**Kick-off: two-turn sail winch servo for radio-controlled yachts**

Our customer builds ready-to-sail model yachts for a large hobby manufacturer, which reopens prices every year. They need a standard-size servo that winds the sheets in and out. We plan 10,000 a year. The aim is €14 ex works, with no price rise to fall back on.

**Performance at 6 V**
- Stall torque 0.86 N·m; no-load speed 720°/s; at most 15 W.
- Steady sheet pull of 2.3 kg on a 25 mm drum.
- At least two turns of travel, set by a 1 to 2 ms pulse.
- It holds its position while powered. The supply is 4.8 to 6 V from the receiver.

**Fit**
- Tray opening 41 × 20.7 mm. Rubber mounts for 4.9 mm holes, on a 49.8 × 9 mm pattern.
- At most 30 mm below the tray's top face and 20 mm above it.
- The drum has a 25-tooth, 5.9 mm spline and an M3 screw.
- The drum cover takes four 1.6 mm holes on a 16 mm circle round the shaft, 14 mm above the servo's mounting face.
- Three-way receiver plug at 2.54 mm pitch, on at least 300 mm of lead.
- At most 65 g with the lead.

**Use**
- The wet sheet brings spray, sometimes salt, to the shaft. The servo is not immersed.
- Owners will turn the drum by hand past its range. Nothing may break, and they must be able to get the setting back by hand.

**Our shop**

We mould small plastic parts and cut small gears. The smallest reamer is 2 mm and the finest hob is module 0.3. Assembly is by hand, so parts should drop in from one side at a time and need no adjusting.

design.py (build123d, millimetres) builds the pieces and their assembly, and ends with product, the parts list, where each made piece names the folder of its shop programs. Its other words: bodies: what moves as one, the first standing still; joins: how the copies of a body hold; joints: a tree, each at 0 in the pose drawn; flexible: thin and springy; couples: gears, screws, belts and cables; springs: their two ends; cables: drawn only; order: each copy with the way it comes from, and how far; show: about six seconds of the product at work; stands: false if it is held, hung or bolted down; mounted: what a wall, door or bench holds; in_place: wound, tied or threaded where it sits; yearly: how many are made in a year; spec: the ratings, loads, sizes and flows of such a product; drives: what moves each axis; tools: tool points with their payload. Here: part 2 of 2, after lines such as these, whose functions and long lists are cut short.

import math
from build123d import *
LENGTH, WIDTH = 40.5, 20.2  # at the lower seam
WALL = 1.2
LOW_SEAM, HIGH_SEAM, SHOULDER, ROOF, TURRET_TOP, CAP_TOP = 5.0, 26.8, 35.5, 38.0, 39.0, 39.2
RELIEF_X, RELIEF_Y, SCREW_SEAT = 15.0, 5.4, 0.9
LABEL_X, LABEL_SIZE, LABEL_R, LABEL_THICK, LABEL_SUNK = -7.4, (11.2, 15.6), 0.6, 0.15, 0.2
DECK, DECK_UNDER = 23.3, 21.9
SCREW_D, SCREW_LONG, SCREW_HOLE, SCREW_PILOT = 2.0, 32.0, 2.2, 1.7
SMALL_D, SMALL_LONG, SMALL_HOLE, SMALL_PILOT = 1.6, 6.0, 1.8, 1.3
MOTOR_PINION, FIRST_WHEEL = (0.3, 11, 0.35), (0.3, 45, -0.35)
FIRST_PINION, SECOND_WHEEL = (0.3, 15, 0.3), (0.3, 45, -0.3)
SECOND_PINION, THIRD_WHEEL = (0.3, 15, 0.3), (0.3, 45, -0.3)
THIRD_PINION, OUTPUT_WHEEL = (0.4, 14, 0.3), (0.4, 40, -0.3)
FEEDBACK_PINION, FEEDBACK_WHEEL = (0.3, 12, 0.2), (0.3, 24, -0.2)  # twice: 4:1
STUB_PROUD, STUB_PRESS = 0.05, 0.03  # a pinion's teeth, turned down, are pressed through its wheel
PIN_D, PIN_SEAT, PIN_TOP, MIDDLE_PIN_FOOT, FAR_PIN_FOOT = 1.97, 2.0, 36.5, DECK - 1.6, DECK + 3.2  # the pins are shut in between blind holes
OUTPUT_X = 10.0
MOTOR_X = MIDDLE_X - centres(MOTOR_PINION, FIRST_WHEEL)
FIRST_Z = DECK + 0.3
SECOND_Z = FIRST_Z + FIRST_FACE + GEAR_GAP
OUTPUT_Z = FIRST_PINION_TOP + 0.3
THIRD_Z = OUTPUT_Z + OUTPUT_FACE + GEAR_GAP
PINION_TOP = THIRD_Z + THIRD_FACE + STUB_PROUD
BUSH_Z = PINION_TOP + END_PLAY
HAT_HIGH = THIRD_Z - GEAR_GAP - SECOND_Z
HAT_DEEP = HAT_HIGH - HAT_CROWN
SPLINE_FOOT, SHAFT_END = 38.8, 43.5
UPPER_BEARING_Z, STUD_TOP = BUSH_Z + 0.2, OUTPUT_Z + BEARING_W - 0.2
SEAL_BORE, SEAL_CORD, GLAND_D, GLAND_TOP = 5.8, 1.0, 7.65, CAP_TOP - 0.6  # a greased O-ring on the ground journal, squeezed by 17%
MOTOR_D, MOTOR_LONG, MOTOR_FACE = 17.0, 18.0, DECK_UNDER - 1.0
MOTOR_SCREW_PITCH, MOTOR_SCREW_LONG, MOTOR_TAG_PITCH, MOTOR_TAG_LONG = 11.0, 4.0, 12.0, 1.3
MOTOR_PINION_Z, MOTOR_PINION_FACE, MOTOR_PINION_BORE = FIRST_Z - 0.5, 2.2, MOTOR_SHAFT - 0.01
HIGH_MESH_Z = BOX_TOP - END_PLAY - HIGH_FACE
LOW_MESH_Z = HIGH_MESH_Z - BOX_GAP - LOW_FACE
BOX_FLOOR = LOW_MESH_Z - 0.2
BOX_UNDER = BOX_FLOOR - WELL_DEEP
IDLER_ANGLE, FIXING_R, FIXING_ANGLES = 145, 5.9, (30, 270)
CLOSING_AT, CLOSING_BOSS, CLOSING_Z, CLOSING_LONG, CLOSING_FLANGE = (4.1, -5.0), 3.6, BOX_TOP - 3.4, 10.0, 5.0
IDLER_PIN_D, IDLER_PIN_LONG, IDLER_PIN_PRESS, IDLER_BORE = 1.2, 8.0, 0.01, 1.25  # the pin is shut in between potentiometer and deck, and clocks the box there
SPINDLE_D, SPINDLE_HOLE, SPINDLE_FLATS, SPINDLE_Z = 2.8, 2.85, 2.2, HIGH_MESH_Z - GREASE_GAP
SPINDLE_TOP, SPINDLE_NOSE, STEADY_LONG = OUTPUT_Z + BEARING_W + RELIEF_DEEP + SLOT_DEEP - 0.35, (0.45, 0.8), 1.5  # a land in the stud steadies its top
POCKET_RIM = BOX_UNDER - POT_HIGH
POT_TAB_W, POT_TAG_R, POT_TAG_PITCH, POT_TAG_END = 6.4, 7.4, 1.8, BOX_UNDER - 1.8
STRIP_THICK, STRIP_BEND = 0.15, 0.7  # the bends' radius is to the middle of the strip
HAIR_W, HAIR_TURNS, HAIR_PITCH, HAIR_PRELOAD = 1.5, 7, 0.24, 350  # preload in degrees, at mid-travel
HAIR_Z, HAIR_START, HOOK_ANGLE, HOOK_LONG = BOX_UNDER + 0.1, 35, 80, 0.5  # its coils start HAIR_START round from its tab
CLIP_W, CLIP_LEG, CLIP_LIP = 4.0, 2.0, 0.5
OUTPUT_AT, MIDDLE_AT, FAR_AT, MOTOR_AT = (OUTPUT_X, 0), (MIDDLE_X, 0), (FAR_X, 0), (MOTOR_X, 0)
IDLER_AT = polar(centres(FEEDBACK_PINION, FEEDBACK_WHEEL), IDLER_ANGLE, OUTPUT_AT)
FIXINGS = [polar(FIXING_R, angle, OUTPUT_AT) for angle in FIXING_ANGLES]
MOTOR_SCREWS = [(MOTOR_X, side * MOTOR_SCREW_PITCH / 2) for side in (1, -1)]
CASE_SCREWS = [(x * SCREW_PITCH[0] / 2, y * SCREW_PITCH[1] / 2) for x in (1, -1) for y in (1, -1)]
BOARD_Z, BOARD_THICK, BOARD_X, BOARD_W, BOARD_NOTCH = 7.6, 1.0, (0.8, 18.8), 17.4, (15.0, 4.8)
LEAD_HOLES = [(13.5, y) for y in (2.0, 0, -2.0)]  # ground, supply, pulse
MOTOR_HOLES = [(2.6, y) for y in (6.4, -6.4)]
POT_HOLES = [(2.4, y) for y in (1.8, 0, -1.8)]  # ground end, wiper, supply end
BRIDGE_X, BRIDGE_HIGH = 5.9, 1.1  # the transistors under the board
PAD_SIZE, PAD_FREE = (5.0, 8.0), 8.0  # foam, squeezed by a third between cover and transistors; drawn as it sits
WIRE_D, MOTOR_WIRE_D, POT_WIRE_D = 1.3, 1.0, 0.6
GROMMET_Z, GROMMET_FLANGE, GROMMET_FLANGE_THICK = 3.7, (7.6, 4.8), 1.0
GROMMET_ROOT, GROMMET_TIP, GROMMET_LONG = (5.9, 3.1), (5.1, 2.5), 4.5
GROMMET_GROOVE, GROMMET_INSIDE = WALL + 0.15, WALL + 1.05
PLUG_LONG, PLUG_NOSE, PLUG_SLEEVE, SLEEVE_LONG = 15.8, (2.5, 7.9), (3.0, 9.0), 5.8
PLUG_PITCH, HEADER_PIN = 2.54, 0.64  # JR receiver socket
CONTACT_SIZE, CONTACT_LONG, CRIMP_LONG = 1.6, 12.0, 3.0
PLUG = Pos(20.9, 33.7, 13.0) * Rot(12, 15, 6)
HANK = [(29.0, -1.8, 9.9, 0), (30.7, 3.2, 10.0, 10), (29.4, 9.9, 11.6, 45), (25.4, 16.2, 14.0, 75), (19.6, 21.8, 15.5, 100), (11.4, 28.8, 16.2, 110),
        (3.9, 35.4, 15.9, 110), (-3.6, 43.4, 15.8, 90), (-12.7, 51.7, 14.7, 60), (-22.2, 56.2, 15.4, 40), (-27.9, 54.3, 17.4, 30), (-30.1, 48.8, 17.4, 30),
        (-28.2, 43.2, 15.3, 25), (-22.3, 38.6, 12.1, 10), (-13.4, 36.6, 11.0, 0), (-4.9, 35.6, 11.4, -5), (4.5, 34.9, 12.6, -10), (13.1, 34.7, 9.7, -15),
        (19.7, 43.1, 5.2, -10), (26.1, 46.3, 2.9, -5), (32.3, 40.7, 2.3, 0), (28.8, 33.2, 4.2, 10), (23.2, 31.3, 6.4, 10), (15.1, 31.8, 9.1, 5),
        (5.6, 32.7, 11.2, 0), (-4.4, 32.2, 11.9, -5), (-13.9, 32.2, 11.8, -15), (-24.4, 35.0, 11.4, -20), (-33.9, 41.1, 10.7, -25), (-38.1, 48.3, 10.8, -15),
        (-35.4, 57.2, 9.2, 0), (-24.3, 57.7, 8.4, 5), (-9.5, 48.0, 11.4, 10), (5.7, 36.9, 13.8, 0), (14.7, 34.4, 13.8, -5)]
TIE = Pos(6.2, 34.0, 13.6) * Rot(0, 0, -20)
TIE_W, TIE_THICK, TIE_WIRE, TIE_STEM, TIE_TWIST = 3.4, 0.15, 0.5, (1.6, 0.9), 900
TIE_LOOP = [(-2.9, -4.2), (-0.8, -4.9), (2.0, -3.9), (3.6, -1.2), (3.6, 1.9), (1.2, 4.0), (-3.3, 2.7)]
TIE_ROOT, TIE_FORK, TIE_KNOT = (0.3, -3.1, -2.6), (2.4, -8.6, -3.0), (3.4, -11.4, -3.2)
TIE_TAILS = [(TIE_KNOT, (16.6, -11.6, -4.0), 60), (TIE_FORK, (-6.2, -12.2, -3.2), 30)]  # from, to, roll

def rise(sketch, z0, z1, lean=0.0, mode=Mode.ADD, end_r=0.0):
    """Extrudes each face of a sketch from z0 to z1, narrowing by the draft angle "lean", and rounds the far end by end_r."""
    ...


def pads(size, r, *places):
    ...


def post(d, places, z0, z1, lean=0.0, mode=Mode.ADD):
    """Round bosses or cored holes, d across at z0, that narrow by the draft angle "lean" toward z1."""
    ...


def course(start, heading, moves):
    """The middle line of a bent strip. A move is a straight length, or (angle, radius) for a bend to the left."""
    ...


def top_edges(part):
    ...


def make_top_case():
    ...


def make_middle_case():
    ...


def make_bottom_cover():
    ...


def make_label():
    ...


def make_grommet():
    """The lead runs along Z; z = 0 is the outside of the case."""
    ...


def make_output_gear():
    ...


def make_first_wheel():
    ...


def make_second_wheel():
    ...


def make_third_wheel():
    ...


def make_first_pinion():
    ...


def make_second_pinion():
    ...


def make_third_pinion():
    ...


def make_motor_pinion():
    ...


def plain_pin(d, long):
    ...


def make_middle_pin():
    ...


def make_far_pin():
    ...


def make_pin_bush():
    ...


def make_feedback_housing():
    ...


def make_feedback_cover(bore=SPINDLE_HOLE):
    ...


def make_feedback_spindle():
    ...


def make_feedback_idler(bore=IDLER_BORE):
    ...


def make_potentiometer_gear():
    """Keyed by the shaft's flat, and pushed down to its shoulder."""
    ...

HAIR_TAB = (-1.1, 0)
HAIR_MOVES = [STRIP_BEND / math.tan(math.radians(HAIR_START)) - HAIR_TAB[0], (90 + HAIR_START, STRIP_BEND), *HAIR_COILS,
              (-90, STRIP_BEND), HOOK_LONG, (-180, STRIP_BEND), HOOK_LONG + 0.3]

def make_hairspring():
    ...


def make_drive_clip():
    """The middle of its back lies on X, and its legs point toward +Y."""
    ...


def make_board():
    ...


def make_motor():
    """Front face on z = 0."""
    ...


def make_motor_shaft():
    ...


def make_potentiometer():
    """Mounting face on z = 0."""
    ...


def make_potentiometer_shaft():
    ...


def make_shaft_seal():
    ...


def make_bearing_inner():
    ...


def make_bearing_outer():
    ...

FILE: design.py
def pan_screw(d, long, head_d, head_high, flange_d=0.0):
    with BuildPart() as screw:
        post(head_d, [(0, 0)], 0, head_high)
        fillet(top_edges(screw), head_high / 2)
        if flange_d:
            post(flange_d, [(0, 0)], 0, head_high / 3)
        post(d, [(0, 0)], 0, -long)
        chamfer(screw.edges().sort_by(Axis.Z)[0], d / 8)
        for arm in ((d, d / 4), (d / 4, d)):
            rise(pads(arm, 0), head_high, head_high * 0.4, 8, Mode.SUBTRACT)
    return screw.part


def make_case_screw():
    return pan_screw(SCREW_D, SCREW_LONG, 3.5, 1.3)


def make_feedback_screw():
    return pan_screw(SMALL_D, SMALL_LONG, 3.0, 1.2)


def make_closing_screw():
    return pan_screw(SMALL_D, CLOSING_LONG, 3.0, 1.3, CLOSING_FLANGE)


def make_motor_screw():
    return pan_screw(SMALL_D, MOTOR_SCREW_LONG, 3.2, 1.3)


def make_idler_pin():
    return plain_pin(IDLER_PIN_D, IDLER_PIN_LONG)


def make_board_pad():
    with BuildPart() as pad:
        rise(pads(PAD_SIZE, 0.5), 0, BOARD_Z - BRIDGE_HIGH - WALL)
    return pad.part


def make_plug_housing():
    """The wires enter at z = 0."""
    ways = [(0, k * PLUG_PITCH) for k in (-1, 0, 1)]
    with BuildPart() as plug:
        rise(pads(PLUG_NOSE, 0), 0, PLUG_LONG)
        chamfer(plug.edges().filter_by(Axis.Z).group_by(Axis.X)[0], 0.3)
        chamfer(top_edges(plug), 0.15)
        rise(pads(PLUG_SLEEVE, 0), 0, SLEEVE_LONG)
        rise(pads([CONTACT_SIZE + 0.1] * 2, 0, *ways), 0, PLUG_LONG - 0.8, mode=Mode.SUBTRACT)
        rise(pads([HEADER_PIN + 0.7] * 2, 0, *ways), PLUG_LONG, PLUG_LONG - 0.8, 15, Mode.SUBTRACT)
        rise(pads((1, 1.4), 0, *[(PLUG_NOSE[0] / 2 - 0.2, y) for _, y in ways]), PLUG_LONG - 7, PLUG_LONG - 4, mode=Mode.SUBTRACT)
    return plug.part


def make_plug_contact():
    """Crimp barrel from z = 0, then a box for the header pin, with a barb for the housing's window."""
    with BuildPart() as contact:
        rise(pads([CONTACT_SIZE] * 2, 0.2), 0, CONTACT_LONG)
        post(WIRE_D, [(0, 0)], 0, CRIMP_LONG, mode=Mode.SUBTRACT)
        rise(pads([HEADER_PIN + 0.2] * 2, 0), CONTACT_LONG, CONTACT_LONG - 6, mode=Mode.SUBTRACT)
        with BuildSketch(Plane.XZ):
            Polygon((CONTACT_SIZE / 2, CONTACT_LONG - 6.15), (CONTACT_SIZE / 2 + 0.35, CONTACT_LONG - 6.15), (CONTACT_SIZE / 2, CONTACT_LONG - 4.4), align=None)
        extrude(amount=0.4, both=True)
    return contact.part


def make_twist_tie():
    """A foil band on a soft wire round the hank, which runs along X, with its twisted stem and two tails."""
    root, knot = Vector(TIE_ROOT), Vector(TIE_KNOT)
    with BuildPart() as tie:
        for thick, wide in ((TIE_THICK, TIE_W), (TIE_WIRE - 0.1, TIE_WIRE)):
            with BuildSketch(Plane.YZ) as band:
                Polygon(*TIE_LOOP, align=None)
                fillet(band.vertices(), 1.2)
                inside = band.sketch_local
                offset(amount=thick)
                add(inside, mode=Mode.SUBTRACT)
            extrude(amount=wide / 2, both=True)
        stem = Plane(root, z_dir=knot - root)
        add(Solid.extrude_linear_with_rotation(stem * pads(TIE_STEM, 0.4).face(), root, knot - root, TIE_TWIST))
        with Locations(knot):
            Sphere(TIE_STEM[1])
        for start, end, roll in TIE_TAILS:
            way = Vector(end) - Vector(start)
            flat = Plane(start, x_dir=way, z_dir=way.cross(Vector(0, 0, 1)).cross(way)).location * Rot(roll, 0, 0)
            edge = [(0, TIE_WIRE / 4), (TIE_W, TIE_W * 0.4), (way.length, TIE_W * 0.4)]
            with BuildSketch(flat):
                Polygon(*[(x, -y) for x, y in edge], *edge[::-1], align=None)
            extrude(amount=TIE_THICK / 2, both=True)
            with BuildSketch(Plane(start, z_dir=way)):
                Circle(TIE_WIRE / 2)
            extrude(amount=way.length - 0.1)
    return tie.part


# ---------------------------------------------------------------- assembly

SERVO = Pos(0, 0, WIDTH / 2) * Rot(90, 0, 0)


def at(place, z, turn=0.0, flip=False):
    return SERVO * Pos(*place, z) * Rot(0, 0, turn) * Rot(180 * flip, 0, 0)


def meshed(turn, gear, toward, mate):
    """The angle at which a mate that lies in the direction "toward" falls into a gear's teeth."""
    return toward + 180 + 180 / mate[1] - (turn - toward) * gear[1] / mate[1]


POT_TURN = HOOK_ANGLE - HAIR_START
IDLER_TURN = meshed(POT_TURN, FEEDBACK_WHEEL, IDLER_ANGLE, FEEDBACK_PINION)
OUTPUT_TURN = meshed(IDLER_TURN, FEEDBACK_WHEEL, IDLER_ANGLE + 180, FEEDBACK_PINION)
THIRD_TURN = meshed(OUTPUT_TURN, OUTPUT_WHEEL, 180, THIRD_PINION)
SECOND_TURN = meshed(THIRD_TURN, THIRD_WHEEL, 180, SECOND_PINION)
FIRST_TURN = meshed(SECOND_TURN, SECOND_WHEEL, 0, FIRST_PINION)
MOTOR_TURN = meshed(FIRST_TURN, FIRST_WHEEL, 180, MOTOR_PINION)
ON_SPINDLE = at(OUTPUT_AT, SPINDLE_TOP + STRIP_THICK / 2, OUTPUT_TURN) * Plane((CLIP_W / 2, 0, 0), x_dir=(0, 1, 0), z_dir=(-1, 0, 0)).location
IN_WELL = at(OUTPUT_AT, HAIR_Z, POT_TURN)
IN_PLUG = PLUG * Plane.YZ.location
CONTACT_Z = PLUG_LONG - 0.8 - CONTACT_LONG

if __name__ == "__main__":
    inner, outer, bush = make_bearing_inner(), make_bearing_outer(), make_pin_bush()
    contact = make_plug_contact()
    case_screw, feedback_screw, motor_screw = make_case_screw(), make_feedback_screw(), make_motor_screw()
    assembly = Compound(children=[
        SERVO * make_middle_case(),  # Middle case-1
        SERVO * make_top_case(),  # Top case-1
        SERVO * make_bottom_cover(),  # Bottom cover-1
        at((LABEL_X, 0), ROOF - LABEL_SUNK) * make_label(),  # Label-1
        SERVO * Plane((LENGTH / 2, 0, GROMMET_Z), x_dir=(0, 1, 0), z_dir=(1, 0, 0)).location * make_grommet(),  # Grommet-1
        *[at(place, SCREW_SEAT, flip=True) * case_screw for place in CASE_SCREWS],  # Case screw
        at(OUTPUT_AT, OUTPUT_Z, OUTPUT_TURN) * make_output_gear(),  # Output gear-1
        *[at(OUTPUT_AT, z) * inner for z in (OUTPUT_Z, UPPER_BEARING_Z)],  # Bearing inner ring
        *[at(OUTPUT_AT, z) * outer for z in (OUTPUT_Z, UPPER_BEARING_Z)],  # Bearing outer ring
        at(OUTPUT_AT, GLAND_TOP - SEAL_CORD / 2) * make_shaft_seal(),  # Shaft seal-1
        at(MIDDLE_AT, THIRD_Z, THIRD_TURN) * make_third_wheel(),  # Third wheel-1
        at(MIDDLE_AT, PINION_TOP, THIRD_TURN, flip=True) * make_third_pinion(),  # Third pinion-1
        at(FAR_AT, SECOND_Z, SECOND_TURN) * make_second_wheel(),  # Second wheel-1
        at(FAR_AT, SECOND_Z + HAT_DEEP - STUB_PROUD, SECOND_TURN) * make_second_pinion(),  # Second pinion-1
        at(MIDDLE_AT, FIRST_Z, FIRST_TURN) * make_first_wheel(),  # First wheel-1
        at(MIDDLE_AT, FIRST_Z - STUB_PROUD, FIRST_TURN) * make_first_pinion(),  # First pinion-1
        at(MIDDLE_AT, MIDDLE_PIN_FOOT) * make_middle_pin(),  # Middle pin-1
        at(FAR_AT, FAR_PIN_FOOT) * make_far_pin(),  # Far pin-1
        *[at(place, BUSH_Z) * bush for place in (MIDDLE_AT, FAR_AT)],  # Pin bush
        at(MOTOR_AT, MOTOR_FACE) * make_motor(),  # Motor-1
        at(MOTOR_AT, MOTOR_FACE) * make_motor_shaft(),  # Motor shaft-1
        at(MOTOR_AT, MOTOR_PINION_Z + MOTOR_PINION_FACE, MOTOR_TURN, flip=True) * make_motor_pinion(),  # Motor pinion-1
        *[at(place, DECK) * motor_screw for place in MOTOR_SCREWS],  # Motor screw
        SERVO * make_feedback_housing(),  # Feedback housing-1
        SERVO * make_feedback_cover(),  # Feedback cover-1
        ON_SPINDLE * make_drive_clip(),  # Drive clip-1
        at(OUTPUT_AT, SPINDLE_Z, OUTPUT_TURN) * make_feedback_spindle(),  # Feedback spindle-1
        at(IDLER_AT, BOX_FLOOR, IDLER_TURN) * make_feedback_idler(),  # Feedback idler-1
        at(IDLER_AT, BOX_UNDER) * make_idler_pin(),  # Idler pin-1
        at(OUTPUT_AT, LOW_MESH_Z, POT_TURN) * make_potentiometer_gear(),  # Potentiometer gear-1
        at(OUTPUT_AT, BOX_UNDER) * make_potentiometer(),  # Potentiometer-1
        at(OUTPUT_AT, BOX_UNDER, POT_TURN) * make_potentiometer_shaft(),  # Potentiometer shaft-1
        IN_WELL * make_hairspring(),  # Hairspring-1
        at(CLOSING_AT, POCKET_RIM, flip=True) * make_closing_screw(),  # Closing screw-1
        *[at(place, DECK) * feedback_screw for place in FIXINGS],  # Feedback screw
        at((0, 0), BOARD_Z) * make_board(),  # Board-1
        at((BRIDGE_X, 0), WALL) * make_board_pad(),  # Board pad-1
        IN_PLUG * make_plug_housing(),  # Plug housing-1
        *[IN_PLUG * Pos(0, k * PLUG_PITCH, CONTACT_Z) * contact for k in (1, 0, -1)],  # Plug contact
        TIE * make_twist_tie(),  # Twist tie-1
    ])


# ---------------------------------------------------------------- wiring

def spot(x, y, z, frame=SERVO):
    return (frame * Pos(x, y, z)).position


def heading(x, y, z, frame=SERVO):
    return (spot(x, y, z, frame) - spot(0, 0, 0, frame)).normalized()


def stop_at(point, way, frame=SERVO):
    return ["case", list(spot(*point, frame)), list(heading(*way, frame))]


def ways_through(points):
    """The direction of a smooth line at each of its inner points."""
    steps = [b - a for a, b in zip(points, points[1:])]
    return [(a / a.length ** 2 + b / b.length ** 2).normalized() for a, b in zip(steps, steps[1:])]


def lead_core(k, finish):
    """One core of the ribbon, from its solder hole to its contact; k is 1 for black, 0 for red, -1 for white."""
    hole, tip_x, inner_x = LEAD_HOLES[1 - k], LENGTH / 2 + GROMMET_LONG, LENGTH / 2 - GROMMET_INSIDE
    middle = [spot(tip_x, 0, GROMMET_Z), *[Vector(row[:3]) for row in HANK], PLUG.position]
    core = [spot(tip_x, k * WIRE_D, GROMMET_Z)]
    for (*point, lean), way in zip(HANK, ways_through(middle)):
        left = Vector(0, 0, 1).cross(way).normalized()
        across = way.cross(left) * math.cos(math.radians(lean)) + left * math.sin(math.radians(lean))
        core.append(Vector(point) + across * k * WIRE_D)
    core.append(spot(0, 0, k * PLUG_PITCH, PLUG))
    return {"d": WIRE_D, "finish": finish, "through": [
        stop_at((*hole, BOARD_Z), (0, 0, -1)),
        *[stop_at((x, k * WIRE_D, GROMMET_Z), (1, 0, 0)) for x in (inner_x, tip_x)],
        *[["case", list(point), list(way)] for point, way in zip(core[1:], ways_through(core))],
        *[stop_at((x, 0, k * PLUG_PITCH), (1, 0, 0), PLUG) for x in (0, CONTACT_Z + CRIMP_LONG)]]}


def motor_wire(hole, finish):
    tag = (MOTOR_X + 0.8, math.copysign(MOTOR_TAG_PITCH / 2, hole[1]), MOTOR_FACE - MOTOR_LONG - MOTOR_TAG_LONG + 0.6)
    return {"d": MOTOR_WIRE_D, "finish": finish, "through": [stop_at(tag, (1, 0, 0)), stop_at((hole[0] - 5, tag[1], tag[2]), (1, 0, 0)), stop_at((*hole, BOARD_Z), (0, 0, 1))]}


def potentiometer_wire(hole, finish):
    """It runs level between the potentiometer's back and the controller."""
    (x, y), top, tag_x, bend = hole, BOARD_Z + BOARD_THICK, OUTPUT_X + POT_TAG_R, 3 * POT_WIRE_D
    level = POT_TAG_END - bend
    return {"d": POT_WIRE_D, "finish": finish, "through": [stop_at((tag_x, y, POT_TAG_END), (0, 0, -1)), stop_at((tag_x - bend, y, level), (-1, 0, 0)),
                                                           stop_at((x + level - top, y, level), (-1, 0, 0)), stop_at((x, y, top), (0, 0, -1))]}


# ---------------------------------------------------------------- product

BLUE, BLACK = "#2a6fb8 plastic", "black plastic"
UP, DOWN = [0, -1, 0], [0, 1, 0]  # along the shaft
TRAVEL = 828  # 2.3 turns
DRUM_D = 25.0
MOTOR = "brushed DC motor 17 x 18, 6 V, 13000 rpm, stall 2.8 A and 11.5 mN m, knurled shaft"
POTENTIOMETER = "servo potentiometer 12 mm, 5k linear, 270 deg, drag under 2 mN m, stops 50 mN m, slit shaft 2.5 with a flat"
BEARING, SERVO_PLUG = "ball bearing MR106, 6 x 10 x 2.5, radial play MC5", "JR servo plug, 3 ways at 2.54, 3 A, with crimp contacts"


def made(name, material, finish, **more):
    return {name: {"folder": name.lower().replace(" ", "_"), "material": material, "finish": finish, **more}}


def forming_screw(d, pitch, long, head="pan"):
    return {"bought": f"thread-forming screw for plastics {d:g} x {long:g}, {head} head, cross recess", "material": "steel", "finish": "blackened steel",
            "threads": [{"male": True, "d": d, "pitch": -pitch, "from": [0, 0, 0], "to": [0, 0, -long]}]}


def hinge(name, place, z, **more):
    return {"name": name, "type": "hinge", "on": "case", "moves": name, "at": list(spot(*place, z)), "axis": UP, **more}


def mesh(follower, gear, copy, driver, mate, driver_copy):
    return {"follows": follower, "drive": driver, "ratio": -mate[1] / gear[1], "between": [copy, driver_copy]}


def hair_tip(end):
    tip = course(HAIR_TAB, (1, 0), HAIR_MOVES) @ end
    return list(spot(tip.X, tip.Y, HAIR_W / 2, IN_WELL))


def put(way, travel, *copies):
    return {"put": list(copies), "from": way, "travel": travel}


product = {
    "name": "Sail winch servo, two turns",
    "yearly": 10000,
    "pieces": {
        **made("Top case", "PA6-GF30", BLUE),
        **made("Middle case", "PA6-GF30", BLUE),
        **made("Bottom cover", "PA6-GF30", BLUE),
        **made("Label", "PET", "#0c8ad8 plastic"),
        **made("Grommet", "TPE", "black rubber"),
        **made("Output gear", "stainless steel 420", "stainless steel"),
        **made("First wheel", "brass C360", "brass"),
        **made("Second wheel", "brass C360", "brass"),
        **made("Third wheel", "alloy steel 42CrMo4", "blackened steel"),  # as sold, 30 HRC; it runs in grease
        **made("First pinion", "stainless steel 420", "steel"),
        **made("Second pinion", "stainless steel 420", "steel"),
        **made("Third pinion", "stainless steel 420", "steel"),
        **made("Motor pinion", "brass C360", "brass"),
        **made("Middle pin", "stainless steel 420", "steel"),
        **made("Far pin", "stainless steel 420", "steel"),
        **made("Pin bush", "brass C360", "brass"),
        **made("Feedback housing", "PA6-GF30", BLACK),
        **made("Feedback cover", "PA6-GF30", BLACK),
        **made("Feedback spindle", "acetal (POM)", "white plastic"),
        **made("Feedback idler", "PA6", "white plastic"),
        **made("Potentiometer gear", "acetal (POM)", "white plastic"),
        **made("Drive clip", "stainless spring steel 301", "stainless steel", flexible=True),
        **made("Hairspring", "stainless spring steel 301", "stainless steel", flexible=True),
        **made("Board", "FR4", "green"),
        "Motor": {"bought": MOTOR, "material": "steel", "finish": "zinc steel", "grams": 16,
                  "threads": [{"male": False, "d": SMALL_D, "pitch": 0.35, "from": [0, y, 0], "to": [0, y, -3]} for _, y in MOTOR_SCREWS]},
        "Motor shaft": {"bought": MOTOR, "material": "steel", "finish": "steel", "grams": 0.3},
        "Potentiometer": {"bought": POTENTIOMETER, "material": "plastic", "finish": BLACK, "grams": 1.1},
        "Potentiometer shaft": {"bought": POTENTIOMETER, "material": "brass", "finish": "brass", "grams": 0.2},
        "Bearing inner ring": {"bought": BEARING, "material": "bearing steel", "finish": "steel", "grams": 0.2},
        "Bearing outer ring": {"bought": BEARING, "material": "bearing steel", "finish": "steel", "grams": 0.4},
        "Shaft seal": {"bought": f"ORING {SEAL_BORE:g}x{SEAL_CORD:g}", "material": "rubber NBR", "finish": "black rubber"},
        "Idler pin": {"bought": f"ISO2338 {IDLER_PIN_D:g}x{IDLER_PIN_LONG:g}"},
        "Case screw": forming_screw(SCREW_D, 0.6, SCREW_LONG),
        "Feedback screw": forming_screw(SMALL_D, 0.5, SMALL_LONG),
        "Closing screw": forming_screw(SMALL_D, 0.5, CLOSING_LONG, "flange"),
        "Motor screw": {"bought": f"ISO7045 M{SMALL_D:g}x{MOTOR_SCREW_LONG:g}"},  # with a locking patch on the thread
        "Board pad": {"bought": f"self-adhesive foam pad {PAD_SIZE[0]:g} x {PAD_SIZE[1]:g}, {PAD_FREE:g} thick", "material": "foam", "finish": "black rubber", "grams": 0.03},
        "Plug housing": {"bought": SERVO_PLUG, "material": "PA6", "finish": BLACK, "grams": 0.3},
        "Plug contact": {"bought": SERVO_PLUG, "material": "phosphor bronze", "finish": "gold", "grams": 0.08},
        "Twist tie": {"bought": "twist tie, gold foil on soft wire", "material": "PET", "finish": "gold", "grams": 0.1, "flexible": True},
    },
    "bodies": {
        "case": ["Middle case-1"],
        "output": ["Output gear-1", "Bearing outer ring-1", "Bearing inner ring-2", "Drive clip-1", "Feedback spindle-1"],
        "third gear": ["Third wheel-1", "Third pinion-1"],
        "second gear": ["Second wheel-1", "Second pinion-1"],
        "first gear": ["First wheel-1", "First pinion-1"],
        "rotor": ["Motor shaft-1", "Motor pinion-1"],
        "idler": ["Feedback idler-1"],
        "wiper": ["Potentiometer shaft-1", "Potentiometer gear-1"],
    },
    "joins": [
        *[[f"{stage} pinion-1", f"{stage} wheel-1", "press"] for stage in ("First", "Second", "Third")],
        ["Motor pinion-1", "Motor shaft-1", "press"],
        ["Pin bush-1", "Top case-1", "press"],
        ["Pin bush-2", "Top case-1", "press"],
        ["Bearing outer ring-1", "Output gear-1", "press"],
        ["Bearing outer ring-2", "Top case-1", "press"],
        ["Potentiometer-1", "Feedback housing-1", "press"],
        ["Idler pin-1", "Feedback housing-1", "press"],
        ["Potentiometer gear-1", "Potentiometer shaft-1", "press"],
        ["Drive clip-1", "Feedback spindle-1", "clamp"],
        ["Label-1", "Top case-1", "glue"],
        ["Board pad-1", "Bottom cover-1", "glue"],
    ],
    "joints": [
        hinge("output", OUTPUT_AT, UPPER_BEARING_Z, range=[-TRAVEL / 2, TRAVEL / 2]),
        hinge("third gear", MIDDLE_AT, THIRD_Z),
        hinge("second gear", FAR_AT, SECOND_Z + HAT_HIGH),
        hinge("first gear", MIDDLE_AT, FIRST_Z),
        hinge("rotor", MOTOR_AT, MOTOR_FACE),
        hinge("idler", IDLER_AT, HIGH_MESH_Z),
        hinge("wiper", OUTPUT_AT, BOX_UNDER),
    ],
    "couples": [
        mesh("third gear", THIRD_PINION, "Third pinion-1", "output", OUTPUT_WHEEL, "Output gear-1"),
        mesh("second gear", SECOND_PINION, "Second pinion-1", "third gear", THIRD_WHEEL, "Third wheel-1"),
        mesh("first gear", FIRST_PINION, "First pinion-1", "second gear", SECOND_WHEEL, "Second wheel-1"),
        mesh("rotor", MOTOR_PINION, "Motor pinion-1", "first gear", FIRST_WHEEL, "First wheel-1"),
        mesh("idler", FEEDBACK_WHEEL, "Feedback idler-1", "output", FEEDBACK_PINION, "Feedback spindle-1"),
        mesh("wiper", FEEDBACK_WHEEL, "Potentiometer gear-1", "idler", FEEDBACK_PINION, "Feedback idler-1"),
    ],
    "springs": [{"copy": "Hairspring-1", "from": ["wiper", hair_tip(0)], "to": ["case", hair_tip(1)]}],

    # Through lead, fuse, bridge and shunt (0.25 ohm) the motor stalls at 2.5 A and 10.3 mN m: x 105 x 0.81, less the seal, = 0.86 N m.
    # It hauls a third of that with 0.9 A, and holds it with 0.45 A (0.4 W), since the train's friction then helps.
    # Driving the empty train it runs at 12600 rpm: / 105 = 720 deg/s. The controller, not a stop, ends the travel.
    "drives": [{"joint": "output", "by": ["Motor-1", "Motor shaft-1"], "rated": 0.29, "peak": 0.86, "speed": 720, "brake": False}],
    "tools": [{"on": "Output gear-1", "at": list(spot(OUTPUT_X + DRUM_D / 2, 0, SHAFT_END)), "payload_kg": 2.3}],
    # Rails: +6V, 4.8 to 6 V and 2.5 A at stall, from the receiver by the red and black cores to J1;
    #        +3V3, 5 mA, from regulator U2, for controller U1 and the potentiometer.
    # Pulse: white core to J1, then to U1's timer input. Potentiometer: U1's ADC, by three wires to RV1.
    # Motor: by two wires from M1 to the interlocked bridge Q1 to Q4, which drives, coasts or brakes. Its shunt R8 also goes to U1's ADC,
    #        and the resetting fuse F1 backs U1 up in a lasting stall.
    # A servo has no holding brake, fan or stop button; the boat's switch and main fuse lie ahead of the receiver.
    # U1's program (position loop, end points, 20 us of coasting between states, a 2.5 A limit on reversing, and easing off by the winding's heat,
    # summed from R8) is loaded at TP1 and is not written here
    "cables": [
        lead_core(1, "black plastic"), lead_core(0, "#c8202a plastic"), lead_core(-1, "white plastic"),
        *[motor_wire(hole, finish) for hole, finish in zip(MOTOR_HOLES, ("red plastic", "black plastic"))],
        *[potentiometer_wire(hole, finish) for hole, finish in zip(POT_HOLES, ("green plastic", "yellow plastic", "red plastic"))],
    ],
    "order": [
        {"put": ["Middle case-1"]},
        {"group": "feedback unit", "steps": [
            {"put": ["Feedback housing-1"]},
            put(DOWN, 10, "Potentiometer-1", "Potentiometer shaft-1"),
            put(UP, 10, "Idler pin-1"),
            put(UP, 10, "Hairspring-1"),  # wound by its hook, with the shaft against its stop
            put(UP, 8, "Potentiometer gear-1"),
            put(UP, 8, "Feedback idler-1"),
            put(UP, 8, "Feedback spindle-1"),
            put(UP, 15, "Feedback cover-1"),
            put(DOWN, 15, "Closing screw-1")]},
        put(DOWN, 35, "@feedback unit"),
        put(UP, 15, "Feedback screw-1", "Feedback screw-2"),
        {"group": "motor", "steps": [{"put": ["Motor-1", "Motor shaft-1"]}, put(UP, 6, "Motor pinion-1")]},
        put(DOWN, 30, "@motor"),
        put(UP, 15, "Motor screw-1", "Motor screw-2"),
        # The lead, already crimped to its plug, is threaded through the grommet, and all wires are soldered before the board goes in
        put(DOWN, 12, "Board-1"),
        put(DOWN, 8, "Grommet-1"),
        put(UP, 15, "Middle pin-1", "Far pin-1"),  # pins and teeth are greased
        *[{"group": f"{stage} gear", "steps": [{"put": [f"{stage} wheel-1"]}, put(way, 10, f"{stage} pinion-1")]}
          for stage, way in (("First", UP), ("Second", UP), ("Third", DOWN))],
        put(UP, 15, "@First gear"),
        put(UP, 15, "@Second gear"),
        put(UP, 8, "Drive clip-1"),
        # Each bearing is pressed by its outer ring; what follows only slides together. The gear is turned until its slot takes the clip
        {"group": "output gear", "steps": [{"put": ["Output gear-1"]}, put(DOWN, 6, "Bearing inner ring-1", "Bearing outer ring-1")]},
        put(UP, 18, "@output gear"),
        put(UP, 15, "@Third gear"),
        {"group": "top", "steps": [
            {"put": ["Top case-1"]},
            put(DOWN, 15, "Shaft seal-1"),
            put(DOWN, 15, "Bearing inner ring-2", "Bearing outer ring-2"),
            put(DOWN, 15, "Pin bush-1", "Pin bush-2")]},
        put(UP, 20, "@top"),
        {"group": "bottom", "steps": [{"put": ["Bottom cover-1"]}, put(UP, 10, "Board pad-1")]},
        put(DOWN, 12, "@bottom"),
        put(DOWN, 35, *[f"Case screw-{k + 1}" for k in range(4)]),
        put(UP, 8, "Label-1"),
        put(list(heading(1, 0, 0, PLUG)), 20, "Plug housing-1", *[f"Plug contact-{k + 1}" for k in range(3)]),
        {"put": ["Twist tie-1"], "in_place": "tied"},
    ],
    "show": [{"move": {"output": TRAVEL / 2}, "seconds": 1.5}, {"move": {"output": -TRAVEL / 2}, "seconds": 3}, {"move": {"output": 0}, "seconds": 1.5}],
    "stands": False,
    "mounted": ["Top case-1"],
    "spec": {"grams": 58, "volts": 6, "watts": 15, "mates": [["Output gear-1", "M3"]], "loads": [{"joint": "output", "newton_metres": 0.86}]},
}
